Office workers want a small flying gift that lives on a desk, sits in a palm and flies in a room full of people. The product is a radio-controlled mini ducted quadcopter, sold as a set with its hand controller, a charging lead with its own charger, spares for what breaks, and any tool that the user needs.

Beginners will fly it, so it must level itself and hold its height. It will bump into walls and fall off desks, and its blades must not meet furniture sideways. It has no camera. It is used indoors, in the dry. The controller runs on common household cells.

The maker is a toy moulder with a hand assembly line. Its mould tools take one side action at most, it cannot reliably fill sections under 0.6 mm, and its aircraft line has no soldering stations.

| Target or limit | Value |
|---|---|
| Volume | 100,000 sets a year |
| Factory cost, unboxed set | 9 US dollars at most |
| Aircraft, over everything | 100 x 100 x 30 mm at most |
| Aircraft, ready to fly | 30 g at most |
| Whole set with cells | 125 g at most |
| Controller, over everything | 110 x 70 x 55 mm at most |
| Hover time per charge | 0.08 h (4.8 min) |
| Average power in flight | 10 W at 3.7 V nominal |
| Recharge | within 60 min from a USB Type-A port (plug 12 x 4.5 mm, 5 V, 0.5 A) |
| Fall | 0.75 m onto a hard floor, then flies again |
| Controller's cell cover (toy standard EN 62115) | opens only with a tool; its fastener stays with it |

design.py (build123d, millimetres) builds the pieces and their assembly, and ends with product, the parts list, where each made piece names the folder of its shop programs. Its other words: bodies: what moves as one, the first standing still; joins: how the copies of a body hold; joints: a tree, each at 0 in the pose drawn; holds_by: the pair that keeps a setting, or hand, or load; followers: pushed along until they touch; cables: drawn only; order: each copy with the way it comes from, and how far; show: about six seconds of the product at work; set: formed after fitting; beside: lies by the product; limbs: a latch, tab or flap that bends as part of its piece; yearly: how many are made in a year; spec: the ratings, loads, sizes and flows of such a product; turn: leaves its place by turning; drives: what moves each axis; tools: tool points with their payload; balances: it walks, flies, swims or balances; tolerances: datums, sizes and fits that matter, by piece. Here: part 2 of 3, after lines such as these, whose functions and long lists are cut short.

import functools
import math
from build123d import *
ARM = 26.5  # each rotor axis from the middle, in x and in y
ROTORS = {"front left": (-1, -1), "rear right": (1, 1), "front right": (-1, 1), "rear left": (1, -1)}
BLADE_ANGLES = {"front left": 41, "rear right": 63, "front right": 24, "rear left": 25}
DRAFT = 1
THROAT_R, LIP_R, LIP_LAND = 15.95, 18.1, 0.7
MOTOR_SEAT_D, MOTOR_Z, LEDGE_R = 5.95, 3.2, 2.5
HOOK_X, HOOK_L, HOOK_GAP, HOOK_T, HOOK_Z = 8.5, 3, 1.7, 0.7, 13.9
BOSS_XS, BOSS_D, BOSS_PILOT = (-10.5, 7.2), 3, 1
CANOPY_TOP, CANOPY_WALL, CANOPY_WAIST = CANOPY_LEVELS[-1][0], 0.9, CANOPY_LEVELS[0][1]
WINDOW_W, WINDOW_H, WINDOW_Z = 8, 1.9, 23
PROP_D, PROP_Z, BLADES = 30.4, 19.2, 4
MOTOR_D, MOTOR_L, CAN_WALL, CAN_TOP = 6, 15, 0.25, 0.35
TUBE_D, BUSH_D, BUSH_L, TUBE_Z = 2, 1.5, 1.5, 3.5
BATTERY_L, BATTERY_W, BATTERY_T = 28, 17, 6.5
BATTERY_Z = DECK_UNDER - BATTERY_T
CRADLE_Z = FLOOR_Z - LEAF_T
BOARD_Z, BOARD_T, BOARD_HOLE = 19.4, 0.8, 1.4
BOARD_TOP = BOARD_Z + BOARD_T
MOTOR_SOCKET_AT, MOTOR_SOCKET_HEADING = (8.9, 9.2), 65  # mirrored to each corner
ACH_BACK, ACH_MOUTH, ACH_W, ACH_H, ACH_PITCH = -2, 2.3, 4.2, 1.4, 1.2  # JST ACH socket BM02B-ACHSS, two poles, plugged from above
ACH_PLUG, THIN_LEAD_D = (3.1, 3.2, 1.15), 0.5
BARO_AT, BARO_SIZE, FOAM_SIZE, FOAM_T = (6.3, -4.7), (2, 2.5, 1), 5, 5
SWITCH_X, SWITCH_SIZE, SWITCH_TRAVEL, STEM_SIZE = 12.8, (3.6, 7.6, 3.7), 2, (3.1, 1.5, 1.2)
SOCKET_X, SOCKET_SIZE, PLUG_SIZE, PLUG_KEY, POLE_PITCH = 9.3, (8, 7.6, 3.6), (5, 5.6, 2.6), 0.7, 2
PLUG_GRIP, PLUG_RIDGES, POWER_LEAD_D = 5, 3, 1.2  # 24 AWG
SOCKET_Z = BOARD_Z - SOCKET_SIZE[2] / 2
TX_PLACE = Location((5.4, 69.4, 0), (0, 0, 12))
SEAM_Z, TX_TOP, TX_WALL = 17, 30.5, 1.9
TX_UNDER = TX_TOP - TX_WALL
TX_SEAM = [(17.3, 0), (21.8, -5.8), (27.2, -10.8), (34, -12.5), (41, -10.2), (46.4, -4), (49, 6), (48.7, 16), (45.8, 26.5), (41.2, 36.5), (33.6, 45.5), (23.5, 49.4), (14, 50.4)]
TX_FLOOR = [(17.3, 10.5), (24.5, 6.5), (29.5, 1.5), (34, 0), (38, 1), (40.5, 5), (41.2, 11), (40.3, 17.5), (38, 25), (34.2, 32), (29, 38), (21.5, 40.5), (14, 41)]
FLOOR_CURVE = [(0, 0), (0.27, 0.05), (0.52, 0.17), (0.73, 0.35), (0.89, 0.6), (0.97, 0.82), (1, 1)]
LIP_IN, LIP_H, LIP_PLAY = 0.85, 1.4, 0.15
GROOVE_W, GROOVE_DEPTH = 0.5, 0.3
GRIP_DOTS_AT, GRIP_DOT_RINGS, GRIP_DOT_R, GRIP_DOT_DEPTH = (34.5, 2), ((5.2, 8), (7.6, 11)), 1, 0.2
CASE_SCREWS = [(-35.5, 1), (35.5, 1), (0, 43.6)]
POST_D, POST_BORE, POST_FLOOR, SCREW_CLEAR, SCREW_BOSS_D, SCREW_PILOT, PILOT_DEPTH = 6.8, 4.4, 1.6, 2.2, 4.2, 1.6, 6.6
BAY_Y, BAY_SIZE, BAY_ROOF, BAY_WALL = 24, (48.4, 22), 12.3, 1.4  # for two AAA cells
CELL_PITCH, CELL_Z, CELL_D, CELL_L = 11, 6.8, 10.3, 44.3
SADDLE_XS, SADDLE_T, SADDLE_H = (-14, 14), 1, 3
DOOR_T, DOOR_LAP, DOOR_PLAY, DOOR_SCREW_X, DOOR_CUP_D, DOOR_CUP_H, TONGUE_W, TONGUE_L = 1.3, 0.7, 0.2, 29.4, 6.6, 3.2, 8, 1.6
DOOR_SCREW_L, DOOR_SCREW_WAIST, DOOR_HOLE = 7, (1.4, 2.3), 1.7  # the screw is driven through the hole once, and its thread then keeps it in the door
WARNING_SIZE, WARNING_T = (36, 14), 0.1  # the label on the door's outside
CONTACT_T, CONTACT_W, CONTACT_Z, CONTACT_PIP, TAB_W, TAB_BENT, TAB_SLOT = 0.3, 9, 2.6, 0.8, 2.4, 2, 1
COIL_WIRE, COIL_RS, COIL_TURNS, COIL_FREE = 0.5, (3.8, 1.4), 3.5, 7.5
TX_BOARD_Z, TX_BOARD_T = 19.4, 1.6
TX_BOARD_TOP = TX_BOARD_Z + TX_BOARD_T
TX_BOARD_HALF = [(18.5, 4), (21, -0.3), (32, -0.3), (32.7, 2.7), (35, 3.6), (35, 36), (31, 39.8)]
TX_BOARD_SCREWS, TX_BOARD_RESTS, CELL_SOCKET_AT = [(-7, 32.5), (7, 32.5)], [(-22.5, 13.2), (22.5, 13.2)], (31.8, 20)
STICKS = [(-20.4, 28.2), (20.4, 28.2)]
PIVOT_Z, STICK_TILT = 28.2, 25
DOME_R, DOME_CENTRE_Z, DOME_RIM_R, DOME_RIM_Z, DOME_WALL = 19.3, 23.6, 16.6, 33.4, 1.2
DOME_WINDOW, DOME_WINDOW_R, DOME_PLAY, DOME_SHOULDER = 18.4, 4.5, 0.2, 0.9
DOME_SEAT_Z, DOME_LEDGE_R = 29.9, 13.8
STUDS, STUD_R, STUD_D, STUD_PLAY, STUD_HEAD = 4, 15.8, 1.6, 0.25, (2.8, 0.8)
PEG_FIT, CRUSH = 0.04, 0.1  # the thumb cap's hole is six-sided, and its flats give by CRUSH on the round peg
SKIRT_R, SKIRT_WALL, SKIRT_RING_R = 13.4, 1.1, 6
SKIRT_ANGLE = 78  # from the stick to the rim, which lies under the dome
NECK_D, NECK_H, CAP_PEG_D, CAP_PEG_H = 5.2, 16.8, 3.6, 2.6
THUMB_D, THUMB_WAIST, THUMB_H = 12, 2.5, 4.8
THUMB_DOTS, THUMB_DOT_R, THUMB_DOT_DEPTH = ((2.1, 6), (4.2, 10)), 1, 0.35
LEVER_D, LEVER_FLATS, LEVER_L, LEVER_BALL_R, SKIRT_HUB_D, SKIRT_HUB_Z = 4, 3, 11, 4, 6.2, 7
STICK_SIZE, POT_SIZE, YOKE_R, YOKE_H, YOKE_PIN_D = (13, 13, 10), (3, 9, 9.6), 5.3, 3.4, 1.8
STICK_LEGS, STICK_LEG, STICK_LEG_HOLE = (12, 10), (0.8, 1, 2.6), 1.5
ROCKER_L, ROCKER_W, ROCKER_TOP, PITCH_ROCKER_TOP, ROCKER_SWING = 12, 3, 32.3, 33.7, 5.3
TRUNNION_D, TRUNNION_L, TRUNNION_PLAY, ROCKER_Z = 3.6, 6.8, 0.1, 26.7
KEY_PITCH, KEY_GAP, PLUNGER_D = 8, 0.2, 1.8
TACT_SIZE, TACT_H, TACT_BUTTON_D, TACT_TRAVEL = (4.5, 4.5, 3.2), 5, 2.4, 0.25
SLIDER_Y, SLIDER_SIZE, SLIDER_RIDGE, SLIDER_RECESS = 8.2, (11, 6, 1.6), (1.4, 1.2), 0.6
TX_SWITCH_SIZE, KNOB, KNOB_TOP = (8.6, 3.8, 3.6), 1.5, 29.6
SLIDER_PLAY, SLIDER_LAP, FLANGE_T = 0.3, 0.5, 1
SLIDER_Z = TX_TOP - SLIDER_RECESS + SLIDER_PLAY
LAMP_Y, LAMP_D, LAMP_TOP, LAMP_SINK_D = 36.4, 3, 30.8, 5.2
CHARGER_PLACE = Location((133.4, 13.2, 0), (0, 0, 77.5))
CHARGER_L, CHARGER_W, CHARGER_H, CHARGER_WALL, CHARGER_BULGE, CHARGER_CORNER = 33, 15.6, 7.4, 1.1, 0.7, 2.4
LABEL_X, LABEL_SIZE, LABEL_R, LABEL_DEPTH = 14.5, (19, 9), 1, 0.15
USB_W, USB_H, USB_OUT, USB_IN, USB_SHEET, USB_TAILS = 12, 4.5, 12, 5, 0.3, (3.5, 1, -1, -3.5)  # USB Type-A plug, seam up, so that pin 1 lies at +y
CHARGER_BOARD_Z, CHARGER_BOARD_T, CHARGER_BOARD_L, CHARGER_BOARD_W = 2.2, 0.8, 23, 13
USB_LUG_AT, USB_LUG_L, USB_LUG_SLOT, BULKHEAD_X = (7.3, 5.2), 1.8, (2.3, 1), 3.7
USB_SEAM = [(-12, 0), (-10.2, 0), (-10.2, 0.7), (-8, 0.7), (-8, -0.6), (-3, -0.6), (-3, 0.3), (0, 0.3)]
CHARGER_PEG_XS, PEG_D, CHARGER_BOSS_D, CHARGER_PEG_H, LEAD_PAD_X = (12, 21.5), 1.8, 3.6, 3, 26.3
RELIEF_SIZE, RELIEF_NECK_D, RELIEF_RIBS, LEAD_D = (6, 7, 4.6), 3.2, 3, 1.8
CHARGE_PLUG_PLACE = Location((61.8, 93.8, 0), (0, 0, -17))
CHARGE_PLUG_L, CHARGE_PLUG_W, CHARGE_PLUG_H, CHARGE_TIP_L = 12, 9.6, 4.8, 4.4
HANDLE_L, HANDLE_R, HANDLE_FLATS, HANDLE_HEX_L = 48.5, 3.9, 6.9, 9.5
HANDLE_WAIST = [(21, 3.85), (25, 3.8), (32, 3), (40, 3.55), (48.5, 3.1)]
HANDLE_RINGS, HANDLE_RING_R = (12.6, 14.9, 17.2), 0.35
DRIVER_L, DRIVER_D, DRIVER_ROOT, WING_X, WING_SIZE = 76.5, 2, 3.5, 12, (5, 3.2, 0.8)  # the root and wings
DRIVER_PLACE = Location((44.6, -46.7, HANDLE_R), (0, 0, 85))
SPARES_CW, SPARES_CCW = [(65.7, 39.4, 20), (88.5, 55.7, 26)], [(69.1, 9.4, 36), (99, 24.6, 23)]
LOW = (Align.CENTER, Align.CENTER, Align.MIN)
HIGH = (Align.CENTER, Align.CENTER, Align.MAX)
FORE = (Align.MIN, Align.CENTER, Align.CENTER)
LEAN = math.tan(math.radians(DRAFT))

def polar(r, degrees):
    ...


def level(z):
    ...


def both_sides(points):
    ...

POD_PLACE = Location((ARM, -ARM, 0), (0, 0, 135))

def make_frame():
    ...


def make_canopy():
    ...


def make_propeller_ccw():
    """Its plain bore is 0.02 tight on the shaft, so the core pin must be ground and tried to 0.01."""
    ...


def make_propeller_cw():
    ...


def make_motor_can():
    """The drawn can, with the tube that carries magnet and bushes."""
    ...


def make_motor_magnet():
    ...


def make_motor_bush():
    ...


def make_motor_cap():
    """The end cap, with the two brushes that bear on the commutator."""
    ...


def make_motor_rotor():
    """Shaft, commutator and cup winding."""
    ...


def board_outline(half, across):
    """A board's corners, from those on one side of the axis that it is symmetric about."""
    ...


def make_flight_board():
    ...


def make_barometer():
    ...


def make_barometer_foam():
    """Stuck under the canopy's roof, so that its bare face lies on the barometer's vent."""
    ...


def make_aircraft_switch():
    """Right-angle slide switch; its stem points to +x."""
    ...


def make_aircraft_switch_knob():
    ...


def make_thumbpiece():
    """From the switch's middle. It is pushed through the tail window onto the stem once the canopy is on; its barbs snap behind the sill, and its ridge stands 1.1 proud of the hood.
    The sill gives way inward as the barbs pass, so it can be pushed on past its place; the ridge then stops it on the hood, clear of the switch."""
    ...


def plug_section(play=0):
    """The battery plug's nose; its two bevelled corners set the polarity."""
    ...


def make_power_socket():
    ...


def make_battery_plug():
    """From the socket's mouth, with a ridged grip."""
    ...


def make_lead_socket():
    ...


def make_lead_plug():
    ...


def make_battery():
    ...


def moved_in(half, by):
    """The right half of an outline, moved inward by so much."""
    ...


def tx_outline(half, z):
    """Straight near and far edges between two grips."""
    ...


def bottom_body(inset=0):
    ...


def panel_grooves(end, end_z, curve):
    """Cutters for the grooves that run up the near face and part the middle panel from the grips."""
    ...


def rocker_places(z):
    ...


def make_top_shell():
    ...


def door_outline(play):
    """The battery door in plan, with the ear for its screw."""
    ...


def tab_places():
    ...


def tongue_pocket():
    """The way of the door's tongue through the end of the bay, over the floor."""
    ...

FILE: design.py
@functools.cache
def make_bottom_shell():
    roof = BAY_ROOF + BAY_WALL
    with BuildPart() as room:
        add(bottom_body(TX_WALL))
        # the battery bay, the door's boss and the screw posts stay standing in the room
        with BuildSketch():
            with Locations((0, BAY_Y)):
                RectangleRounded(BAY_SIZE[0] + 2 * BAY_WALL + 0.4, BAY_SIZE[1] + 2 * BAY_WALL + 0.6, 1)
        extrude(amount=roof, taper=DRAFT, mode=Mode.SUBTRACT)
        with BuildSketch():
            with Locations((DOOR_SCREW_X - 2, BAY_Y)):
                SlotCenterToCenter(4, DOOR_CUP_D + 3)
        extrude(amount=DOOR_CUP_H + BAY_WALL, taper=DRAFT, mode=Mode.SUBTRACT)
        with BuildSketch():
            with Locations((DOOR_SCREW_X, BAY_Y)):
                Circle(SCREW_BOSS_D / 2 + 0.2)
        extrude(amount=DOOR_CUP_H + PILOT_DEPTH + 1.2, taper=DRAFT, mode=Mode.SUBTRACT)
        with BuildSketch(level(SEAM_Z)):
            with Locations(*CASE_SCREWS):
                Circle(POST_D / 2)
        extrude(amount=-SEAM_Z, taper=-DRAFT, mode=Mode.SUBTRACT)
    with BuildPart() as shell:
        add(bottom_body())
        add(room.part, mode=Mode.SUBTRACT)
        lip = tx_outline(moved_in(TX_SEAM, LIP_IN + LIP_PLAY), SEAM_Z).cut(tx_outline(moved_in(TX_SEAM, TX_WALL - 0.04), SEAM_Z))
        extrude(lip, amount=LIP_H, dir=(0, 0, 1))
        # posts under the board
        with BuildSketch(level(roof)):
            with Locations(*TX_BOARD_SCREWS):
                Circle(SCREW_BOSS_D / 2)
            with Locations(*TX_BOARD_RESTS):
                Circle(BAY_WALL)
        extrude(amount=TX_BOARD_Z - roof, taper=DRAFT)
        with Locations(*[(x, y, TX_BOARD_Z) for x, y in TX_BOARD_SCREWS]):
            CounterSinkHole(SCREW_PILOT / 2, SCREW_CLEAR / 2, TX_BOARD_Z - roof + 0.3)
        # the bay, with the door's rebate and the slots for the contacts
        with BuildSketch(level(BAY_ROOF)):
            with Locations((0, BAY_Y)):
                Rectangle(*BAY_SIZE)
        extrude(amount=-BAY_ROOF, taper=-DRAFT / 2, mode=Mode.SUBTRACT)
        for x in SADDLE_XS:
            with BuildSketch(Plane.YZ.offset(x)):
                with Locations((BAY_Y, BAY_ROOF + 0.2)):
                    Rectangle(BAY_SIZE[1] + 0.6, SADDLE_H + 0.2, align=(Align.CENTER, Align.MAX))
                with Locations(*[(y, CELL_Z) for _, y in tab_places()[:2]]):
                    Circle(CELL_D / 2 + 0.12, mode=Mode.SUBTRACT)
            extrude(amount=SADDLE_T / 2, both=True)
        extrude(door_outline(DOOR_PLAY), amount=DOOR_T, mode=Mode.SUBTRACT)
        add(tongue_pocket(), mode=Mode.SUBTRACT)
        with Locations(*[(x - math.copysign(TAB_SLOT / 2, x), y, BAY_ROOF) for x, y in tab_places()]):
            Box(TAB_SLOT, TAB_W + DOOR_PLAY, BAY_WALL, align=LOW, mode=Mode.SUBTRACT)
        with Locations((DOOR_SCREW_X, BAY_Y)):
            Cylinder(DOOR_CUP_D / 2 + DOOR_PLAY, DOOR_CUP_H, align=LOW, mode=Mode.SUBTRACT)
            Cylinder(SCREW_PILOT / 2, DOOR_CUP_H + PILOT_DEPTH, align=LOW, mode=Mode.SUBTRACT)
        # sunk holes for the case screws
        with Locations(*[(x, y, SEAM_Z - POST_FLOOR) for x, y in CASE_SCREWS]):
            Cone(POST_BORE / 2 + SEAM_Z * LEAN, POST_BORE / 2, SEAM_Z, align=HIGH, mode=Mode.SUBTRACT)
            Cylinder(SCREW_CLEAR / 2, POST_FLOOR, align=LOW, mode=Mode.SUBTRACT)
        # grooves, and the dots under each grip
        add(panel_grooves(TX_FLOOR, 0, FLOOR_CURVE), mode=Mode.SUBTRACT)
        dots = [(GRIP_DOTS_AT[0] + dx, GRIP_DOTS_AT[1] + dy) for r, count in GRIP_DOT_RINGS for dx, dy in (polar(r, 190 + 160 * k / (count - 1)) for k in range(count))]
        skin = [min(bottom_body().solid().find_intersection_points(Axis((x, y, 0), (0, 0, 1))), key=lambda hit: hit[0].Z) for x, y in both_sides(dots)]
        with Locations(*[Plane(spot + normal * (GRIP_DOT_R - GRIP_DOT_DEPTH), z_dir=normal.cross(Vector(1, 0, 0)), x_dir=normal) for spot, normal in skin]):
            Sphere(GRIP_DOT_R, mode=Mode.SUBTRACT)
    return shell.part


def make_battery_door():
    """All of it."""
    end = -BAY_SIZE[0] / 2
    with BuildPart() as door:
        extrude(door_outline(0), amount=DOOR_T)
        with Locations((DOOR_SCREW_X, BAY_Y)):
            Cylinder(DOOR_CUP_D / 2 - 0.05, DOOR_CUP_H, align=LOW)
            Cylinder(POST_BORE / 2, DOOR_CUP_H - DOOR_T, align=LOW, mode=Mode.SUBTRACT)
            Hole(DOOR_HOLE / 2)
        with BuildSketch(Plane.XZ.offset(-BAY_Y)):
            root, tip, under = end - BAY_WALL, end - BAY_WALL - TONGUE_L, TX_WALL + DOOR_PLAY
            Polygon((root, DOOR_T), (end - 0.1, DOOR_T), (end - 0.1, under + 0.6), (end - 0.6, under + 1.1), (tip + 0.4, under + 1.1), (tip, under + 0.6), (tip, under), (root, under), align=None)
        extrude(amount=TONGUE_W / 2, both=True)
        # a recess keeps the warning label off the desk
        with BuildSketch():
            with Locations((0, BAY_Y)):
                RectangleRounded(WARNING_SIZE[0] + 0.4, WARNING_SIZE[1] + 0.4, LABEL_R)
        extrude(amount=LABEL_DEPTH, mode=Mode.SUBTRACT)
    return door.part


def make_warning_label():
    with BuildPart() as label:
        with BuildSketch():
            RectangleRounded(*WARNING_SIZE, LABEL_R)
        extrude(amount=WARNING_T)
    return label.part


@functools.cache
def dome_body():
    inner_r, inner_rim = DOME_R - DOME_WALL, DOME_RIM_R - DOME_WALL
    with BuildPart() as room:
        with BuildSketch(Plane.XZ):
            with BuildLine():
                shoulder = (inner_rim - 0.6, DOME_CENTRE_Z + math.sqrt(inner_r ** 2 - (inner_rim - 0.6) ** 2))
                Polyline(shoulder, (inner_rim - 0.05, DOME_RIM_Z - 0.8), (inner_rim, DOME_SEAT_Z), (0, DOME_SEAT_Z), (0, DOME_CENTRE_Z + inner_r))
                RadiusArc(shoulder, (0, DOME_CENTRE_Z + inner_r), -inner_r)
            make_face()
        revolve(axis=Axis.Z)
        # a boss over each stud
        with BuildSketch(level(DOME_SEAT_Z)):
            with PolarLocations(STUD_R, STUDS):
                Circle(STUD_D / 2 + 0.05)
        extrude(amount=DOME_RIM_Z + 2 - DOME_SEAT_Z, taper=-DRAFT, mode=Mode.SUBTRACT)
    with BuildPart() as dome:
        with BuildSketch(Plane.XZ):
            with BuildLine():
                r = DOME_RIM_R - DOME_SHOULDER
                shoulder, rim = (r, DOME_CENTRE_Z + math.sqrt(DOME_R ** 2 - r ** 2)), (DOME_RIM_R - 0.05, DOME_RIM_Z)
                Polyline((0, DOME_CENTRE_Z + DOME_R), (0, DOME_SEAT_Z), (DOME_RIM_R + 0.05, DOME_SEAT_Z), rim)
                TangentArc(rim, shoulder, tangent=(-0.03, 1))
                RadiusArc(shoulder, (0, DOME_CENTRE_Z + DOME_R), -DOME_R)
            make_face()
        revolve(axis=Axis.Z)
        add(room.part, mode=Mode.SUBTRACT)
        with BuildSketch(level(TX_TOP)):
            RectangleRounded(DOME_WINDOW, DOME_WINDOW, DOME_WINDOW_R)
        extrude(amount=DOME_R, mode=Mode.SUBTRACT)
        with Locations((0, 0, DOME_SEAT_Z)):
            with PolarLocations(STUD_R, STUDS):
                Cylinder(STUD_D / 2, DOME_SEAT_Z - TX_UNDER, align=HIGH)
    return dome.part


def make_dome():
    """With its studs heat-staked under the deck."""
    with BuildPart() as dome:
        add(dome_body())
        with Locations((0, 0, TX_UNDER)):
            with PolarLocations(STUD_R, STUDS):
                Cylinder(STUD_HEAD[0] / 2, STUD_HEAD[1], align=HIGH)
    return dome.part


def lever_section():
    with BuildSketch() as section:
        Circle(LEVER_D / 2)
        Rectangle(LEVER_FLATS, LEVER_D + 1, mode=Mode.INTERSECT)
    return section.sketch


def make_stick_skirt():
    """The red ball that closes the dome's window, about the stick's pivot."""
    inner = SKIRT_R - SKIRT_WALL
    rim_z = polar(SKIRT_R, SKIRT_ANGLE)[0]
    with BuildPart() as lines:
        with BuildSketch():
            Circle(SKIRT_RING_R + 0.2)
            Rectangle(2 * SKIRT_R - 3.4, 0.4)
            Rectangle(0.4, 2 * SKIRT_R - 3.4)
            Circle(SKIRT_RING_R - 0.2, mode=Mode.SUBTRACT)
        extrude(amount=SKIRT_R)
        Sphere(SKIRT_R - 0.15, rotation=(0, 0, 45), mode=Mode.SUBTRACT)
    with BuildPart() as skirt:
        with BuildSketch(Plane.XZ.rotated((0, 0, 45))):
            Circle(SKIRT_R)
            Circle(inner, mode=Mode.SUBTRACT)
            with Locations((0, rim_z)):
                Rectangle(SKIRT_R, SKIRT_R, align=Align.MIN, mode=Mode.INTERSECT)
            Polygon((0, SKIRT_HUB_Z), (SKIRT_HUB_D / 2 - 0.1, SKIRT_HUB_Z), (SKIRT_HUB_D / 2, inner), (NECK_D / 2 + 0.4, SKIRT_R - 0.3), (NECK_D / 2, SKIRT_R + 0.4), (NECK_D / 2 - 0.05, NECK_H), (CAP_PEG_D / 2, NECK_H),
                    (CAP_PEG_D / 2, NECK_H + CAP_PEG_H - 0.3), (CAP_PEG_D / 2 - 0.3, NECK_H + CAP_PEG_H), (0, NECK_H + CAP_PEG_H), align=None)
        revolve(axis=Axis.Z)
        add(lines.part, mode=Mode.SUBTRACT)
        # socket for the flatted lever, and a core that keeps the neck thin
        with BuildSketch():
            add(lever_section())
            offset(amount=-PEG_FIT / 2)
        extrude(amount=LEVER_L, mode=Mode.SUBTRACT)
        Cone(1.2, 1, NECK_H - 1.2, align=LOW, mode=Mode.SUBTRACT)
    return skirt.part


def make_thumb_cap():
    crown_r, edge_z = THUMB_D / 2 - 0.7, THUMB_WAIST + 0.9
    ball = (crown_r ** 2 + (THUMB_H - edge_z) ** 2) / (2 * (THUMB_H - edge_z))
    with BuildPart() as cap:
        with BuildSketch(Plane.XZ):
            with BuildLine():
                Polyline((0, THUMB_H), (0, 0), (NECK_D / 2, 0))
                Spline((NECK_D / 2, 0), (THUMB_D / 2 - 1.5, 0.9), (THUMB_D / 2, THUMB_WAIST), tangents=((1, 0.6), (0.04, 1)))
                RadiusArc((THUMB_D / 2, THUMB_WAIST), (crown_r, edge_z), -1.3)
                RadiusArc((crown_r, edge_z), (0, THUMB_H), -ball)
            make_face()
        revolve(axis=Axis.Z)
        with BuildSketch():
            RegularPolygon((CAP_PEG_D - CRUSH) / 2, 6, major_radius=False)
        extrude(amount=CAP_PEG_H + 0.3, mode=Mode.SUBTRACT)
        for ring, count in THUMB_DOTS:
            with Locations((0, 0, THUMB_H - ball + math.sqrt((ball + THUMB_DOT_R - THUMB_DOT_DEPTH) ** 2 - ring ** 2))):
                with PolarLocations(ring, count, 15):
                    Sphere(THUMB_DOT_R, mode=Mode.SUBTRACT)
    return cap.part


def make_stick_unit():
    """Two-axis stick unit with its two potentiometers and centring spring, about its pivot."""
    with BuildPart() as unit:
        with Locations((0, 0, TX_BOARD_TOP - PIVOT_Z)):
            Box(*STICK_SIZE, align=LOW)
            with PolarLocations((STICK_SIZE[0] + POT_SIZE[0]) / 2, 2, -90, 180):
                Box(*POT_SIZE, align=LOW)
            with GridLocations(*STICK_LEGS, 2, 2):
                Box(*STICK_LEG, align=HIGH)
        Sphere(YOKE_R + 0.1, mode=Mode.SUBTRACT)
        Cylinder(YOKE_PIN_D / 2 + 0.03, STICK_SIZE[0], rotation=(0, 90, 0), mode=Mode.SUBTRACT)
    return unit.part


def make_stick_yoke():
    """The gimbal ring: it rocks about x in the unit, and the lever rocks about y in it."""
    with BuildPart() as yoke:
        Sphere(YOKE_R, rotation=(0, 0, 45))
        Box(2 * YOKE_R + 1, 2 * YOKE_R + 1, YOKE_H, mode=Mode.INTERSECT)
        Cylinder(YOKE_PIN_D / 2, STICK_SIZE[0] - 0.1, rotation=(0, 90, 0))
        Sphere(LEVER_BALL_R + 0.05, rotation=(0, 0, 45), mode=Mode.SUBTRACT)
        Cylinder(YOKE_PIN_D / 2 + 0.03, 2 * YOKE_R, rotation=(90, 0, 0), mode=Mode.SUBTRACT)
    return yoke.part


def make_stick_lever():
    with BuildPart() as lever:
        Sphere(LEVER_BALL_R)
        Cylinder(YOKE_PIN_D / 2, 2 * YOKE_R - 0.4, rotation=(90, 0, 0))
        Cylinder(LEVER_D / 2, SKIRT_HUB_Z - 0.5, align=LOW)
        extrude(lever_section(), amount=LEVER_L)
    return lever.part


def rocker_key(top):
    """About its trunnions, which snap into the top shell's forks; its two plungers hang just clear of the buttons."""
    with BuildPart() as rocker:
        with BuildSketch():
            RectangleRounded(ROCKER_L + 0.1, ROCKER_W + 0.1, 0.6)
        extrude(amount=top - ROCKER_Z, taper=DRAFT)
        fillet(edges().group_by(Axis.Z)[-1], 0.4)
        with Locations((0, 0, top - ROCKER_Z)):
            Cylinder(GROOVE_DEPTH, ROCKER_W + 1, rotation=(90, 0, 0), mode=Mode.SUBTRACT)
        with BuildSketch(Plane.XZ):
            Circle(TRUNNION_D / 2)
        extrude(amount=TRUNNION_L / 2, both=True)
        with Locations((0, 0, TX_BOARD_TOP + TACT_H + KEY_GAP - ROCKER_Z)):
            with GridLocations(KEY_PITCH, 0, 2, 1):
                Cone(PLUNGER_D / 2, PLUNGER_D / 2 + 0.1, 1, align=LOW)
    return rocker.part


def make_trim_rocker():
    return rocker_key(ROCKER_TOP)


def make_pitch_rocker():
    """Taller, so that a fingertip that lies on both domes still presses it home."""
    return rocker_key(PITCH_ROCKER_TOP)


def make_tact_switch():
    with BuildPart() as case:
        Box(*TACT_SIZE, align=LOW)
        with Locations((0, 0, TACT_SIZE[2] - 1 - TACT_TRAVEL)):
            Cylinder(TACT_BUTTON_D / 2 + 0.55, 0.5 + 2 * TACT_TRAVEL, align=LOW, mode=Mode.SUBTRACT)
            Cylinder(TACT_BUTTON_D / 2 + 0.05, TACT_H, align=LOW, mode=Mode.SUBTRACT)
    return case.part


def make_tact_button():
    with BuildPart() as button:
        with Locations((0, 0, TACT_SIZE[2] - 1)):
            Cylinder(TACT_BUTTON_D / 2 + 0.5, 0.5, align=LOW)
            Cylinder(TACT_BUTTON_D / 2, TACT_H - TACT_SIZE[2] + 1, align=LOW)
    return button.part


def make_transmitter_switch():
    with BuildPart() as case:
        Box(*TX_SWITCH_SIZE, align=LOW)
        with Locations((0, 0, 1.5)):
            Box(4 + SWITCH_TRAVEL, 2.6, 1.6, align=LOW, mode=Mode.SUBTRACT)
            Box(KNOB + SWITCH_TRAVEL + 0.1, KNOB + 0.1, TX_SWITCH_SIZE[2], align=LOW, mode=Mode.SUBTRACT)
    return case.part


def make_transmitter_switch_knob():
    with BuildPart() as knob:
        with Locations((0, 0, 1.55)):
            Box(4, 2.5, 1.5, align=LOW)
            Box(KNOB, KNOB, KNOB_TOP - TX_BOARD_TOP - 1.55, align=LOW)
    return knob.part


def make_power_slider():
    """From the cap's underside, which lies just clear of the recess. It goes in from below, and its flange keeps it under the deck."""
    length, width, height = SLIDER_SIZE
    flange_top = TX_UNDER - SLIDER_PLAY - 0.1 - SLIDER_Z
    root, reach = SWITCH_TRAVEL + 0.1 - length / 2, SLIDER_PLAY + SLIDER_LAP
    with BuildPart() as slider:
        with BuildSketch():
            RectangleRounded(length, width, 0.9)
        extrude(amount=height, taper=2 * DRAFT)
        fillet(edges().group_by(Axis.Z)[-1], 0.3)
        with BuildSketch(level(height)):
            RectangleRounded(SLIDER_RIDGE[0], width - 0.8, 0.4)
        extrude(amount=SLIDER_RIDGE[1], taper=8)
        # body and flange
        with BuildSketch():
            RectangleRounded(length, width, 0.9)
            split(bisect_by=Plane.YZ.offset(root))
        extrude(amount=flange_top)
        with BuildSketch(level(flange_top)):
            with Locations((root, 0)):
                Rectangle(length + reach - 0.1, width + 2 * reach, align=(Align.MIN, Align.CENTER))
        extrude(amount=-FLANGE_T)
        with BuildSketch(level(flange_top - FLANGE_T)):
            with Locations((KNOB / 2 + 1, 0)):
                Rectangle(length / 2 - KNOB / 2 - 2, width - 2, align=(Align.MIN, Align.CENTER))
        extrude(amount=FLANGE_T - flange_top, taper=DRAFT, mode=Mode.SUBTRACT)
        with Locations((0, 0, KNOB_TOP - SLIDER_Z)):
            Box(KNOB - PEG_FIT, KNOB - PEG_FIT, 4, align=HIGH, mode=Mode.SUBTRACT)
    return slider.part


def make_lamp():
    """3 mm LED on a spacer."""
    with BuildPart() as lamp:
        Cylinder(LAMP_D / 2, LAMP_TOP - TX_BOARD_TOP, align=LOW)
        fillet(edges().sort_by(Axis.Z)[-1], LAMP_D / 2 - 0.1)
        Cylinder(LAMP_D / 2 + 0.5, LAMP_TOP - TX_BOARD_TOP - 4.2, align=LOW)
    return lamp.part


def make_transmitter_board():
    with BuildPart() as board:
        with BuildSketch():
            Polygon(*board_outline(TX_BOARD_HALF, "y"), align=None)
        extrude(amount=TX_BOARD_T)
        with Locations(*TX_BOARD_SCREWS):
            Hole(SCREW_CLEAR / 2)
        with Locations(*STICKS):
            with GridLocations(*STICK_LEGS, 2, 2):
                Hole(STICK_LEG_HOLE / 2)
    return board.part


def cell_contact(width, pips, coils):
    """A plate against the bay's end wall (x = 0), whose tab passes through the roof and is bent over it.
    Pips meet a cell's plus; conical springs, drawn as fitted, press on its minus with 4 N."""
    fitted, roof = BAY_SIZE[0] - CELL_L - CONTACT_PIP, BAY_ROOF + BAY_WALL
    with BuildPart() as contact:
        with BuildSketch(Plane.YZ):
            with Locations((0, BAY_ROOF)):
                Rectangle(width, BAY_ROOF - CONTACT_Z, align=(Align.CENTER, Align.MAX))
                Rectangle(TAB_W, BAY_WALL + CONTACT_T, align=(Align.CENTER, Align.MIN))
        extrude(amount=CONTACT_T)
        with Locations((0, 0, roof)):
            Box(TAB_BENT, TAB_W, CONTACT_T, align=(Align.MAX, Align.CENTER, Align.MIN))
        for y in pips:
            with Locations(Plane.YZ * Pos(y, CELL_Z)):
                Cone(2.4, 1.5, CONTACT_PIP, align=LOW)
        for y in coils:
            start = CONTACT_T + COIL_WIRE / 4
            rise = fitted - COIL_WIRE / 2 + 0.03 - start
            with BuildLine() as coil:
                Helix(rise / COIL_TURNS, rise, COIL_RS[0], (start, y, CELL_Z), (1, 0, 0), -math.degrees(math.atan2(COIL_RS[0] - COIL_RS[1], rise)))
            with BuildSketch(Plane(coil.line @ 0, z_dir=coil.line % 0)):
                Circle(COIL_WIRE / 2)
            sweep(is_frenet=True)
    return contact.part


def make_plus_contact():
    return cell_contact(CONTACT_W, [0], [])


def make_minus_contact():
    return cell_contact(CONTACT_W, [], [0])


def make_bridge_contact():
    return cell_contact(CONTACT_W + CELL_PITCH, [CELL_PITCH / 2], [-CELL_PITCH / 2])


def make_cell():
    """IEC LR03 (AAA)."""
    with BuildPart() as cell:
        Cylinder(CELL_D / 2, CELL_L - 1.2, align=LOW)
        chamfer(edges().filter_by(GeomType.CIRCLE), 0.4)
        Cylinder(1.85, CELL_L, align=LOW)
    return cell.part


def tapping_screw(d, length):
    """Pan-head screw for plastics, cross recess."""
    with BuildPart() as screw:
        Cylinder(0.95 * d, 0.83 * d, align=LOW)
        fillet(edges().sort_by(Axis.Z)[-1], 0.35 * d)
        Cylinder(d / 2, length - 0.8 * d, align=HIGH)
        with Locations((0, 0, -length)):
            Cone(0.1 * d, d / 2, 0.8 * d, align=LOW)
        with Locations((0, 0, 0.83 * d)):
            with PolarLocations(0, 2, 0, 180):
                Box(d, 0.22 * d, 0.45 * d, align=HIGH, mode=Mode.SUBTRACT)
    return screw.part


def make_door_screw():
    """Captive: its shank is waisted under the head."""
    with BuildPart() as screw:
        add(tapping_screw(2, DOOR_SCREW_L))
        with BuildSketch():
            Circle(SCREW_CLEAR / 2)
            Circle(DOOR_SCREW_WAIST[0] / 2, mode=Mode.SUBTRACT)
        extrude(amount=-DOOR_SCREW_WAIST[1], mode=Mode.SUBTRACT)
    return screw.part


# ======================================== Charger and screwdriver ========================================

def charger_plan(inset=0):
    with BuildSketch() as plan:
        with Locations((CHARGER_L / 2, 0)):
            Rectangle(CHARGER_L - 2 * inset, CHARGER_W - 2 * inset)
        fillet(vertices().group_by(Axis.X)[-1], CHARGER_CORNER - inset)
    return plan.sketch


def charger_mouth():
    """The way of the USB plug's shell through the end wall and the bulkhead."""
    with BuildPart() as mouth:
        Box(2 * USB_IN, USB_W + 0.1, USB_H + 0.04)
    return mouth.part


def charger_half():
    """Half of the case, from the seam (z = 0) up."""
    top, w = CHARGER_H / 2, CHARGER_W / 2
    with BuildPart() as room:
        extrude(charger_plan(CHARGER_WALL), amount=top - CHARGER_WALL - LABEL_DEPTH, taper=3 * DRAFT)
        # a bulkhead holds the shell's inner end, so that prying goes into the case
        with Locations((BULKHEAD_X, 0, 0)):
            Box(CHARGER_WALL, CHARGER_W, CHARGER_H, align=FORE, mode=Mode.SUBTRACT)
    with BuildPart() as half:
        extrude(charger_plan(), amount=top, taper=DRAFT)
        # the flanks bulge
        with BuildSketch(Plane.YZ):
            with BuildLine():
                Polyline((w - CHARGER_BULGE, top), (0, top), (0, 0), (w, 0))
                TangentArc((w, 0), (w - CHARGER_BULGE, top), tangent=(-2 * LEAN, 1))
            make_face()
            mirror(about=Plane.YZ)
        extrude(amount=CHARGER_L, mode=Mode.INTERSECT)
        with BuildSketch(level(top)):
            with Locations((LABEL_X, 0)):
                RectangleRounded(*LABEL_SIZE, LABEL_R)
        extrude(amount=-LABEL_DEPTH, mode=Mode.SUBTRACT)
        add([room.part, charger_mouth()], mode=Mode.SUBTRACT)
        with Locations((CHARGER_L, 0, 0)):
            Cylinder(RELIEF_NECK_D / 2, 4 * CHARGER_WALL, rotation=(0, 90, 0), mode=Mode.SUBTRACT)
    return half.part


def make_charger_top():
    seat = CHARGER_BOARD_Z + CHARGER_BOARD_T - CHARGER_H / 2
    with BuildPart() as top:
        add(charger_half())
        with Locations(*[(x, 0, seat) for x in CHARGER_PEG_XS]):
            Cone(CHARGER_BOSS_D / 2, CHARGER_BOSS_D / 2 + 0.1, CHARGER_H / 2 - CHARGER_WALL - seat, align=LOW)
        with BuildSketch(level(seat)):
            with Locations(*[(x, 0) for x in CHARGER_PEG_XS]):
                Circle(PEG_D / 2 + 0.06)
        extrude(amount=CHARGER_PEG_H - CHARGER_BOARD_T + 0.5, mode=Mode.SUBTRACT)
    return top.part


def make_charger_bottom():
    """As welded: the ridges that are moulded on its rim have melted into the seam."""
    with BuildPart() as bottom:
        add(charger_half().mirror(Plane.XY))
        with Locations(*[(x, 0, CHARGER_BOARD_Z - CHARGER_H / 2) for x in CHARGER_PEG_XS]):
            Cylinder(CHARGER_BOSS_D / 2, CHARGER_BOARD_Z - CHARGER_WALL, align=HIGH)
            Cylinder(PEG_D / 2, CHARGER_PEG_H, align=LOW)
        chamfer(edges().group_by(Axis.Z)[-1], 0.3)
    return bottom.part


def make_charger_board():
    with BuildPart() as board:
        with Locations((USB_IN, 0)):
            Box(CHARGER_BOARD_L, CHARGER_BOARD_W, CHARGER_BOARD_T, align=(Align.MIN, Align.CENTER, Align.MIN))
        with Locations(*[(x, 0) for x in CHARGER_PEG_XS]):
            Hole(PEG_D / 2 + 0.1)
        with BuildSketch():
            with Locations(*[(USB_LUG_AT[0], s * USB_LUG_AT[1]) for s in (-1, 1)]):
                SlotOverall(*USB_LUG_SLOT)
        extrude(amount=CHARGER_BOARD_T, mode=Mode.SUBTRACT)
    return board.part


def make_usb_shell():
    """USB Type-A plug, about the mouth of the case."""
    with BuildPart() as shell:
        with BuildSketch(Plane.YZ.offset(-USB_OUT)):
            RectangleRounded(USB_W, USB_H, 0.5)
            Rectangle(USB_W - 2 * USB_SHEET, USB_H - 2 * USB_SHEET, mode=Mode.SUBTRACT)
        extrude(amount=USB_OUT + USB_IN)
        with Locations((6.2 - USB_OUT, 0)):
            with GridLocations(0, 5.5, 1, 2):
                Box(2, 2.5, USB_H, mode=Mode.SUBTRACT)
        # the dovetailed seam, and a dimple in each side
        with BuildSketch(level(USB_H / 2)):
            for a, b in zip(USB_SEAM, USB_SEAM[1:]):
                with Locations((Vector(a) + Vector(b)) / 2):
                    Rectangle(abs(b[0] - a[0]) + 0.15, abs(b[1] - a[1]) + 0.15)
        extrude(amount=-0.1, mode=Mode.SUBTRACT)
        with Locations(*[(2.2 - USB_OUT, s * (USB_W / 2 + 0.35), 0.6) for s in (-1, 1)]):
            Sphere(0.5, mode=Mode.SUBTRACT)
        # two lugs step inward, stand on the board and are soldered through it
        (x, y), w, seat = USB_LUG_AT, (USB_W - USB_SHEET) / 2, CHARGER_BOARD_Z + CHARGER_BOARD_T - CHARGER_H / 2
        with BuildSketch(level(seat)):
            line = [(USB_IN, w), (USB_IN + 0.2, w), (USB_IN + 1, y), (x + USB_LUG_L / 2 + 0.3, y)]
            Polygon(*[(u, v - USB_SHEET / 2) for u, v in line], *[(u, v + USB_SHEET / 2) for u, v in line[::-1]], align=None)
            mirror(about=Plane.XZ)
        extrude(amount=USB_H / 2)
        with Locations(*[(x, s * y, seat) for s in (-1, 1)]):
            Box(USB_LUG_L, USB_SHEET, CHARGER_BOARD_T + 0.4, align=HIGH)
    return shell.part


def make_usb_insert():
    """The plug's insulator, with the four tails that are soldered to the board."""
    inside_w, inside_h = USB_W - 2 * USB_SHEET, USB_H - 2 * USB_SHEET
    with BuildPart() as insert:
        with Locations((0.2 - USB_OUT, 0, 0)):
            Box(USB_OUT + USB_IN - 0.2, inside_w, inside_h, align=FORE)
            with Locations((0, 0, 0.15)):
                Box(8.6, inside_w, inside_h, align=(Align.MIN, Align.CENTER, Align.MAX), mode=Mode.SUBTRACT)
        with Locations(*[(USB_IN, y, CHARGER_BOARD_Z + CHARGER_BOARD_T - CHARGER_H / 2) for y in USB_TAILS]):
            Box(2.6, 1, 0.25, align=(Align.MIN, Align.CENTER, Align.MIN))
    return insert.part


def ribbed_relief(length, width, height):
    """A moulded bend relief along +x."""
    with BuildPart() as relief:
        with BuildSketch(Plane.YZ):
            RectangleRounded(width - 2, height - 1.4, 0.5)
        extrude(amount=length)
        for k in range(RELIEF_RIBS):
            with BuildSketch(Plane.YZ.offset(k * (length - 1.2) / (RELIEF_RIBS - 1))):
                RectangleRounded(width - 0.4 * k, height - 0.2 * k, 0.8)
            extrude(amount=1.2)
        Box(length - 0.6, 1, height - 0.2 * RELIEF_RIBS, align=FORE)  # a spine joins the ribs
    return relief.part


def make_lead_relief():
    with BuildPart() as relief:
        add(ribbed_relief(*RELIEF_SIZE))
        with BuildSketch(Plane.YZ):
            Circle(RELIEF_NECK_D / 2)
        extrude(amount=-CHARGER_WALL - 0.1)
        with Locations((-CHARGER_WALL - 1.1, 0, 0)):
            Box(1, RELIEF_SIZE[1] - 1, RELIEF_SIZE[2] - 0.2, align=FORE)
        with BuildSketch(Plane.YZ):
            Circle(LEAD_D / 2)
        extrude(amount=CHARGER_L, both=True, mode=Mode.SUBTRACT)
    return relief.part


def make_charge_plug():
    with BuildPart() as plug:
        with BuildSketch():
            w = CHARGE_PLUG_W / 2
            Polygon((0, -w), (CHARGE_PLUG_L / 2, -w), (CHARGE_PLUG_L, 0.8 - w), (CHARGE_PLUG_L, w - 0.8), (CHARGE_PLUG_L / 2, w), (0, w), align=None)
        extrude(amount=CHARGE_PLUG_H)
        fillet(edges(), 0.5)
        with Locations((CHARGE_PLUG_L - 1.6, 0, CHARGE_PLUG_H)):
            Box(GROOVE_W, CHARGE_PLUG_W, 2 * GROOVE_DEPTH, mode=Mode.SUBTRACT)
        # a crease along each flank
        with Locations(*[(CHARGE_PLUG_L / 2 + 1, s * w, CHARGE_PLUG_H / 2) for s in (-1, 1)]):
            Box(CHARGE_PLUG_L / 2, 1.2, GROOVE_W, mode=Mode.SUBTRACT)
        with Locations((CHARGE_PLUG_L, 0, CHARGE_PLUG_H / 2)):
            add(ribbed_relief(RELIEF_SIZE[0], RELIEF_SIZE[1] - 0.4, RELIEF_SIZE[2] - 0.4))
    return plug.part


def make_charge_plug_tip():
    """Takes the battery's plug between two lipped cheeks, one way up only."""
    with BuildPart() as tip:
        with Locations((-CHARGE_TIP_L, 0, CHARGE_PLUG_H / 2)):
            Box(CHARGE_TIP_L, *SOCKET_SIZE[1:], align=FORE)
            Box(CHARGE_TIP_L - 0.4, PLUG_SIZE[1] - 1, SOCKET_SIZE[2], align=(Align.MIN, Align.CENTER, Align.MIN), mode=Mode.SUBTRACT)
        with BuildSketch(Plane.YZ.offset(-CHARGE_TIP_L)):
            with Locations((0, CHARGE_PLUG_H / 2)):
                add(plug_section(PEG_FIT))
        extrude(amount=CHARGE_TIP_L - 0.4, mode=Mode.SUBTRACT)
        with Locations((1 - CHARGE_TIP_L, 0, CHARGE_PLUG_H / 2)):
            with GridLocations(0, POLE_PITCH, 1, 2):
                Box(CHARGE_TIP_L - 1, 0.5, 0.5, align=FORE)
    return tip.part


@functools.cache
def make_driver_blade():
    """PH00 cross point; the swaged wings key it in the handle."""
    with BuildPart() as blade:
        with BuildSketch():
            Polygon((DRIVER_ROOT, 0), (DRIVER_L, 0), (DRIVER_L, 0.25), (DRIVER_L - 1.6, DRIVER_D / 2), (DRIVER_ROOT, DRIVER_D / 2), align=None)
        revolve(axis=Axis.X)
        with Locations((WING_X, 0)):
            Box(*WING_SIZE)
        for turn in range(45, 360, 90):
            with Locations(Rot(turn, 0, 0) * Pos(DRIVER_L, 0, 0.2) * Rot(0, 12, 0) * Rot(45, 0, 0)):
                Box(9, DRIVER_D, DRIVER_D, align=(Align.CENTER, Align.MIN, Align.MIN), mode=Mode.SUBTRACT)
    return blade.part

def make_driver_handle():
    with BuildPart() as flats:
        with BuildSketch(Plane.YZ):
            Circle(HANDLE_R + 1)
            RegularPolygon(HANDLE_FLATS / 2, 6, major_radius=False, mode=Mode.SUBTRACT)
        extrude(amount=HANDLE_HEX_L)
    with BuildPart() as handle:
        with BuildSketch():
            with BuildLine():
                Polyline(HANDLE_WAIST[-1], (HANDLE_L, 0), (0, 0), (0, HANDLE_R - 0.6), (0.6, HANDLE_R), (HANDLE_WAIST[0][0] - 2, HANDLE_R), HANDLE_WAIST[0])
                Spline(*HANDLE_WAIST)
            make_face()
            with Locations(*[(x, HANDLE_R) for x in HANDLE_RINGS]):
                Circle(HANDLE_RING_R, mode=Mode.SUBTRACT)
        revolve(axis=Axis.X)
        add([flats.part, make_driver_blade()], mode=Mode.SUBTRACT)
    return handle.part


# ======================================== Places ========================================

def at_rotor(name, z, turn=0):
    sx, sy = ROTORS[name]
    return Location((sx * ARM, sy * ARM, z), (0, 0, turn))


def motor_socket(name):
    """At a corner of the flight board, with its leads' way out toward the motor."""
    sx, sy = ROTORS[name]
    dx, dy = polar(1, MOTOR_SOCKET_HEADING)
    return Location((sx * MOTOR_SOCKET_AT[0], sy * MOTOR_SOCKET_AT[1], BOARD_TOP), (0, 0, math.degrees(math.atan2(sy * dy, sx * dx))))


def in_tx(x, y, z, turn=0):
    return TX_PLACE * Location((x, y, z), (0, 0, turn))


def in_charger(x, z):
    return CHARGER_PLACE * Pos(x, 0, z)


CLOCKWISE = [name for name, (sx, sy) in ROTORS.items() if sx == sy]
ANTICLOCKWISE = [name for name in ROTORS if name not in CLOCKWISE]
KEY_PLACES = [TX_PLACE * place * Pos(s * KEY_PITCH / 2, 0) for place in rocker_places(TX_BOARD_TOP) for s in (-1, 1)]
LEAD_SOCKETS = [*map(motor_socket, ROTORS), in_tx(*CELL_SOCKET_AT, TX_BOARD_TOP)]
PLUS_TAB, MINUS_TAB, BRIDGE_TAB = tab_places()
CELL_END = BAY_SIZE[0] / 2 - 0.8 - CELL_L

if __name__ == "__main__":
    can, magnet, bush, end_cap, rotor = make_motor_can(), make_motor_magnet(), make_motor_bush(), make_motor_cap(), make_motor_rotor()
    prop_cw, prop_ccw = make_propeller_cw(), make_propeller_ccw()
    unit, yoke, lever, skirt, thumb, dome = make_stick_unit(), make_stick_yoke(), make_stick_lever(), make_stick_skirt(), make_thumb_cap(), make_dome()
    tact, button, cell = make_tact_switch(), make_tact_button(), make_cell()
    lead_socket, lead_plug = make_lead_socket(), make_lead_plug()
    tiny_screw, short_screw, long_screw = tapping_screw(1.2, 3.5), tapping_screw(2, 6), tapping_screw(2, 8)
    assembly = Compound(children=[
        Location() * make_frame(),  # Frame-1
        Location() * make_canopy(),  # Canopy-1
        *[at_rotor(name, MOTOR_Z) * can for name in ROTORS],  # Motor can
        *[at_rotor(name, MOTOR_Z) * magnet for name in ROTORS],  # Motor magnet
        *[at_rotor(name, MOTOR_Z + z) * bush for name in ROTORS for z in (TUBE_Z, MOTOR_L + 0.4 - BUSH_L)],  # Motor bush
        *[at_rotor(name, MOTOR_Z) * end_cap for name in ROTORS],  # Motor end cap
        *[at_rotor(name, MOTOR_Z) * rotor for name in ROTORS],  # Motor rotor
        *[at_rotor(name, PROP_Z, BLADE_ANGLES[name]) * prop_cw for name in CLOCKWISE],  # Propeller CW
        *[at_rotor(name, PROP_Z, BLADE_ANGLES[name]) * prop_ccw for name in ANTICLOCKWISE],  # Propeller CCW
        Pos(0, 0, BOARD_Z) * make_flight_board(),  # Flight board-1
        *[Pos(x, 0, BOARD_TOP) * tiny_screw for x in BOSS_XS],  # Flight board screw
        Pos(*BARO_AT, BOARD_TOP) * make_barometer(),  # Barometer-1
        Pos(*BARO_AT, CANOPY_TOP - CANOPY_WALL - FOAM_T) * make_barometer_foam(),  # Barometer foam-1
        Pos(SWITCH_X, 0, BOARD_TOP) * make_aircraft_switch(),  # Aircraft switch-1
        Pos(SWITCH_X, -SWITCH_TRAVEL / 2, WINDOW_Z) * make_aircraft_switch_knob(),  # Aircraft switch knob-1
        Pos(SWITCH_X, -SWITCH_TRAVEL / 2, WINDOW_Z) * make_thumbpiece(),  # Thumbpiece-1
        *[place * lead_socket for place in LEAD_SOCKETS],  # Lead socket
        *[place * lead_plug for place in LEAD_SOCKETS],  # Lead plug
        Pos(SOCKET_X, 0, SOCKET_Z) * make_power_socket(),  # Power socket-1
        Pos(SOCKET_X + SOCKET_SIZE[0], 0, SOCKET_Z) * make_battery_plug(),  # Battery plug-1
        Pos(0, 0, BATTERY_Z) * make_battery(),  # Battery-1
        TX_PLACE * make_bottom_shell(),  # Bottom shell-1
        TX_PLACE * make_top_shell(),  # Top shell-1
        TX_PLACE * make_battery_door(),  # Battery door-1
        in_tx(0, BAY_Y, LABEL_DEPTH - WARNING_T) * make_warning_label(),  # Warning label-1
        *[in_tx(x, y, 0) * dome for x, y in STICKS],  # Dome
        *[in_tx(x, y, PIVOT_Z) * unit for x, y in STICKS],  # Stick unit
        *[in_tx(x, y, PIVOT_Z) * yoke for x, y in STICKS],  # Stick yoke
        *[in_tx(x, y, PIVOT_Z) * lever for x, y in STICKS],  # Stick lever
        *[in_tx(x, y, PIVOT_Z) * skirt for x, y in STICKS],  # Stick skirt
        *[in_tx(x, y, PIVOT_Z + NECK_H) * thumb for x, y in STICKS],  # Thumb cap
        TX_PLACE * rocker_places(ROCKER_Z)[0] * make_pitch_rocker(),  # Pitch rocker-1
        TX_PLACE * rocker_places(ROCKER_Z)[1] * make_trim_rocker(),  # Trim rocker-1
        *[place * tact for place in KEY_PLACES],  # Tact switch
        *[place * button for place in KEY_PLACES],  # Tact button
        in_tx(0, SLIDER_Y, TX_BOARD_TOP) * make_transmitter_switch(),  # Transmitter switch-1
        in_tx(SWITCH_TRAVEL / 2, SLIDER_Y, TX_BOARD_TOP) * make_transmitter_switch_knob(),  # Transmitter switch knob-1
        in_tx(SWITCH_TRAVEL / 2, SLIDER_Y, SLIDER_Z) * make_power_slider(),  # Power slider-1
        in_tx(0, LAMP_Y, TX_BOARD_TOP) * make_lamp(),  # Lamp-1
        in_tx(0, 0, TX_BOARD_Z) * make_transmitter_board(),  # Transmitter board-1
        *[in_tx(x, y, TX_BOARD_TOP) * short_screw for x, y in TX_BOARD_SCREWS],  # Short screw
        in_tx(DOOR_SCREW_X, BAY_Y, DOOR_CUP_H - DOOR_T) * Rot(180, 0, 0) * make_door_screw(),  # Door screw-1
        *[in_tx(x, y, SEAM_Z - POST_FLOOR) * Rot(180, 0, 0) * long_screw for x, y in CASE_SCREWS],  # Case screw
        in_tx(*PLUS_TAB, 0, 180) * make_plus_contact(),  # Plus contact-1
        in_tx(*MINUS_TAB, 0, 180) * make_minus_contact(),  # Minus contact-1
        in_tx(*BRIDGE_TAB, 0) * make_bridge_contact(),  # Bridge contact-1
        in_tx(CELL_END, PLUS_TAB[1], CELL_Z) * Rot(0, 90, 0) * cell,  # Cell-1
        in_tx(-CELL_END, MINUS_TAB[1], CELL_Z) * Rot(0, -90, 0) * cell,  # Cell-2
        in_charger(0, CHARGER_H / 2) * make_charger_bottom(),  # Charger bottom-1
        in_charger(0, CHARGER_H / 2) * make_charger_top(),  # Charger top-1
        in_charger(0, CHARGER_BOARD_Z) * make_charger_board(),  # Charger board-1
        in_charger(0, CHARGER_H / 2) * make_usb_shell(),  # USB plug shell-1
        in_charger(0, CHARGER_H / 2) * make_usb_insert(),  # USB plug insert-1
        in_charger(CHARGER_L, CHARGER_H / 2) * make_lead_relief(),  # Lead relief-1
        CHARGE_PLUG_PLACE * make_charge_plug(),  # Charge plug-1
        CHARGE_PLUG_PLACE * make_charge_plug_tip(),  # Charge plug tip-1
        DRIVER_PLACE * make_driver_handle(),  # Driver handle-1
        DRIVER_PLACE * make_driver_blade(),  # Driver blade-1
        *[Location((x, y, 0), (0, 0, turn)) * prop_cw for x, y, turn in SPARES_CW],  # Propeller CW
        *[Location((x, y, 0), (0, 0, turn)) * prop_ccw for x, y, turn in SPARES_CCW],  # Propeller CCW
    ])


# ======================================== Product ========================================

def spot(place, *point):
    return [round(v, 3) for v in (place * Pos(*point)).position]


def way(place, *direction):
    return [round(v, 4) for v in (Rot(*place.orientation) * Pos(*direction)).position]


def copies(name, *numbers):
    return [f"{name}-{n}" for n in numbers]


def laid(d, finish, corners):
    """A wire along straight runs, bent round each corner at a little over three diameters."""
    points = [Vector(p) for p in corners]
    runs = [(b - a).normalized() for a, b in zip(points, points[1:])]
    through = [(points[0], runs[0])]
    for corner, before, after in zip(points[1:], runs, runs[1:]):
        radius, half = 3.3 * d, math.radians(before.get_angle(after)) / 2
        through += [(corner - before * (radius * math.tan(half)), before),
                    (corner + (after - before).normalized() * (radius / math.cos(half) - radius), (before + after).normalized()),
                    (corner + after * (radius * math.tan(half)), after)]
    through.append((points[-1], runs[-1]))
    kept = [row for row, last in zip(through, [None] + through) if not last or (row[0] - last[0]).length > 0.15]
    return {"d": d, "finish": finish, "through": [["frame", [round(v, 2) for v in p], [round(v, 3) for v in t]] for p, t in kept]}


def draped(d, finish, points):
    """A lead that runs in free curves through these points."""
    p = [Vector(q) for q in points]
    runs = [(b - a).normalized() for a, b in zip(p, p[1:])]
    ways = [runs[0], *[(a + b).normalized() for a, b in zip(runs, runs[1:])], runs[-1]]
    return {"d": d, "finish": finish, "through": [["frame", [round(v, 2) for v in q], [round(v, 3) for v in t]] for q, t in zip(p, ways)]}


def plug_lead(side, *along):
    """Points on the line of one lead as it leaves its plug; side 1 is the left one."""
    return [(ACH_MOUTH + x, side * ACH_PITCH / 2, ACH_H - ACH_PLUG[2] / 2) for x in along]


def motor_lead(name, pole):
    """From the end cap, up beside the can, through the hook, under the duct, up through the deck and over the board's edge into its plug."""
    sx, sy = ROTORS[name]
    side, lane, low, high = (0.35, -0.35)[pole], (2.4, 1.7)[pole], MOTOR_Z - 1.7, HOOK_Z + HOOK_T + 0.4
    run = [spot(POD_PLACE, *p) for p in [(1.8, side, MOTOR_Z), (1.8, side, low), (5.3, side, low), (4.2, lane, high), (LIP_R - 2, lane, high)]]
    bend, end = (spot(motor_socket("rear left"), *p) for p in plug_lead((-1, 1)[pole], 1.7, 0))
    run += [(*bend[:2], high), bend, end]
    colour = (("blue", "red") if name in CLOCKWISE else ("white", "black"))[pole]
    return laid(THIN_LEAD_D, f"{colour} plastic", [(sx * x, -sy * y, z) for x, y, z in run])


def battery_lead(y, colour):
    """A loop of 30 mm, which lets the plug come 10 mm aft with the battery home."""
    start, high, low = SOCKET_X + SOCKET_SIZE[0] + PLUG_GRIP, BATTERY_Z + BATTERY_T / 2 + 1, CRADLE_Z - 0.5
    corners = [(start, SOCKET_Z), (start + 6, SOCKET_Z), (start + 6, low), (start, low), (BATTERY_L / 2 + 3.5, high), (BATTERY_L / 2, high)]
    return laid(POWER_LEAD_D, f"{colour} plastic", [(x, y, z) for x, z in corners])


def cell_lead(tab, side, colour):
    """From a contact's tab, in a slack loop round the board's edge, to the plug on top of it."""
    (x, y), z = tab, BAY_ROOF + BAY_WALL + CONTACT_T + THIN_LEAD_D / 2
    bend, end = (spot(Pos(*CELL_SOCKET_AT, TX_BOARD_TOP), *p) for p in plug_lead(side, 7, 0))
    return laid(THIN_LEAD_D, f"{colour} plastic", [spot(TX_PLACE, *p) for p in [(x + TAB_BENT / 2, y, z), (x + 5, y, z), (bend[0] - 5, bend[1], z), (*bend[:2], z), bend, end]])


# The charging lead lies in a hank of three turns; seven strands pass through the tie.
TIE_PLACE = Location((105.5, 78.5, 4.3), (0, 0, -28))


def in_tie(strand, heading):
    y, z = polar(LEAD_D + 0.1, 60 * strand) if strand < 6 else (0, 0)
    return [spot(TIE_PLACE, heading * x, y, z) for x in (-1.5, 1.5)]


HANK = [spot(CHARGE_PLUG_PLACE, CHARGE_PLUG_L + RELIEF_SIZE[0] + x, 0, CHARGE_PLUG_H / 2) for x in (0, 2)] + [
    (89, 87, 1.2), (97, 83, 1.2), *in_tie(4, 1), (111.5, 66, 1), (116, 55, 1), (123, 50, 1), (131, 52.5, 1), (136, 62, 3), (133, 70, 4), (125, 76, 5), (115, 77.5, 5),
    *in_tie(3, -1), (92, 78.5, 4), (81.5, 79, 5), (74.5, 83, 6), (73.5, 90.5, 6), (78, 97, 4), (85, 97.5, 2), (95, 89, 2),
    *in_tie(5, 1), (113, 70, 3), (117, 57.5, 3), (123.5, 51, 3), (131.5, 53.5, 4), (131.5, 63, 6), (124, 71, 6), (114.5, 74, 6),
    *in_tie(2, -1), (95, 81.5, 7.5), (86, 85, 10.5), (78.5, 92, 11), (75.5, 97.5, 6), (78.5, 96, 2), (86, 91, 1.3), (95, 85.5, 3),
    *in_tie(6, 1), (114, 71, 2), (118, 61, 1), (124.5, 56.5, 1), (132, 60, 2), (131.5, 68.5, 6), (124, 73.5, 7.5), (114.5, 76, 7),
    *in_tie(1, -1), (96.5, 84, 7.5), (88, 88, 10.5), (81, 94.5, 11), (78, 100, 6), (81, 98.5, 2), (88, 93.5, 1.3), (97, 87, 4),
    *in_tie(0, 1), (115, 76, 2), (125.5, 70.5, 1), (135, 65.5, 1), (140.5, 58.5, 2.5)] + [spot(CHARGER_PLACE, CHARGER_L + x, 0, CHARGER_H / 2) for x in (RELIEF_SIZE[0] + 1, RELIEF_SIZE[0] - 2, -CHARGER_WALL - 1.1)]

MOTOR = "coreless DC motor 6 x 15, 3.7 V 2.2 W, 48000 rpm, 0.8 shaft"
STICK = "two-axis thumb stick unit 13 x 13, 2 x 10k, self-centring"
TACT = "tactile switch 4.5 x 4.5 x 5"
LEAD = "moulded charging lead, two cores, with 2.0 mm plug"
USB = "USB Type-A plug, right-angle solder tails, two shell lugs"
SPRING = f"nickel-plated, with a soft tab and a conical spring of {COIL_WIRE} music wire, free length {COIL_FREE}"
UP, DOWN, AFT = [0, 0, 1], [0, 0, -1], [1, 0, 0]
NUMBERS = {name: k + 1 for k, name in enumerate(ROTORS)}
PROPS = {name: f"Propeller {hand}-{k + 1}" for hand, names in (("CW", CLOCKWISE), ("CCW", ANTICLOCKWISE)) for k, name in enumerate(names)}
SPARES = copies("Propeller CW", 3, 4) + copies("Propeller CCW", 3, 4)
HANDS, TRIMS = {"left stick": 1, "right stick": 2}, {"pitch trim": "Pitch rocker-1", "roll trim": "Trim rocker-1"}
COMMANDS = {"left stick": ("throttle", "yaw"), "right stick": ("pitch", "bank")}


def moulded(folder, material, finish):
    return {"folder": folder, "material": material, "finish": finish}


def bought(name, material, finish, grams, **more):
    return {"bought": name, "material": material, "finish": finish, "grams": grams, **more}


def motor_parts(n):
    return [f"Motor {part}-{n}" for part in ("can", "magnet", "end cap", "rotor")] + copies("Motor bush", 2 * n - 1, 2 * n)


def put(names, direction=UP, travel=25):
    return {"put": names, "from": direction, "travel": travel}


def fly(turns, **sticks):
    return {**{f"{name} rotor": 360 * turns for name in ROTORS}, **sticks}


product = {
    "name": "Mini ducted quadcopter with transmitter",
    "yearly": 100000,
    "pieces": {
        "Frame": moulded("frame", "PP", "black plastic"),
        "Canopy": moulded("canopy", "ABS", "black plastic"),
        "Propeller CW": moulded("propeller_cw", "PA6", "#e0201c plastic"),
        "Propeller CCW": moulded("propeller_ccw", "PA6", "#e0201c plastic"),
        "Motor can": bought(MOTOR, "steel", "chrome", 0.6),
        "Motor magnet": bought(MOTOR, "neodymium magnet", "steel", 0.78),
        "Motor bush": bought(MOTOR, "sintered bronze", "bronze", 0.01),
        "Motor end cap": bought(MOTOR, "PBT", "#c9d27a plastic", 0.05),
        "Motor rotor": bought(MOTOR, "steel", "copper", 0.35),
        "Flight board": {"folder": "flight_board", "material": "FR4", "finish": "green plastic"},
        "Flight board screw": {"bought": "TAPPING 1.2x3.5"},
        "Barometer": bought("barometer BMP280, 3 V", "steel", "steel", 0.01),
        "Barometer foam": {"folder": "barometer_foam", "material": "foam", "finish": "dark grey foam"},
        "Aircraft switch": bought("right-angle slide switch SPDT 0.3 A", "steel", "steel", 0.2),
        "Aircraft switch knob": bought("right-angle slide switch SPDT 0.3 A", "PA6", "black plastic", 0.02),
        "Thumbpiece": moulded("thumbpiece", "ABS", "#c0281e plastic"),
        "Lead socket": bought("socket JST ACH BM02B-ACHSS, two poles, 1.2 mm, keyed, 2 A", "PA6", "white plastic", 0.03),
        "Lead plug": bought("plug JST ACH ACHR-02V-S, two poles, 1.2 mm, keyed, 2 A, crimped to its leads", "PBT", "white plastic", 0.02),
        # Order the 5 A contacts: ordinary 2.0 mm connectors are rated 2 A. Pins and solder tails of the small bought parts are not drawn
        "Power socket": bought("two-pin battery socket 2.0 mm for a 51005 plug, keyed, right-angle tails, 5 A", "PA6", "white plastic", 0.2),
        "Battery plug": bought("two-pin battery plug 2.0 mm, 51005 type, keyed, 5 A", "PA6", "white plastic", 0.2),
        "Battery": bought("LiPo pouch cell 3.7 V 220 mAh 25C with protection circuit and PTC thermistor in the pack", "foil pouch", "aluminium", 5.8),
        "Bottom shell": moulded("bottom_shell", "ABS", "black plastic"),
        "Top shell": moulded("top_shell", "ABS", "black plastic"),
        "Battery door": moulded("battery_door", "ABS", "black plastic"),
        "Warning label": bought("self-adhesive label 36 x 14, printed: WARNING - keep fingers, hair and eyes away from the ducts", "PVC", "white plastic", 0.07),
        "Dome": {**moulded("dome", "ABS", "#0c0c0c plastic"), "set": True},
        "Stick unit": bought(STICK, "steel", "steel", 3),
        "Stick yoke": bought(STICK, "acetal (POM)", "white plastic", 0.2),
        "Stick lever": bought(STICK, "acetal (POM)", "black plastic", 0.5),
        "Stick skirt": moulded("stick_skirt", "ABS", "#d81e1a plastic"),
        "Thumb cap": moulded("thumb_cap", "ABS", "#d81e1a plastic"),
        "Trim rocker": moulded("trim_rocker", "ABS", "#d81e1a plastic"),
        "Pitch rocker": moulded("pitch_rocker", "ABS", "#d81e1a plastic"),
        "Tact switch": bought(TACT, "PA6", "steel", 0.12),
        "Tact button": bought(TACT, "PA6", "black plastic", 0.02),
        "Transmitter switch": bought("slide switch SS12D00 SPDT 0.5 A", "steel", "steel", 0.3),
        "Transmitter switch knob": bought("slide switch SS12D00 SPDT 0.5 A", "PA6", "black plastic", 0.03),
        "Power slider": moulded("power_slider", "ABS", "#d81e1a plastic"),
        "Lamp": bought("red LED 3 mm on a spacer, 2 V 5 mA", "acrylic", "#701410 plastic", 0.15),
        "Transmitter board": {"folder": "transmitter_board", "material": "FR4", "finish": "green plastic"},
        "Short screw": {"bought": "TAPPING 2x6"},
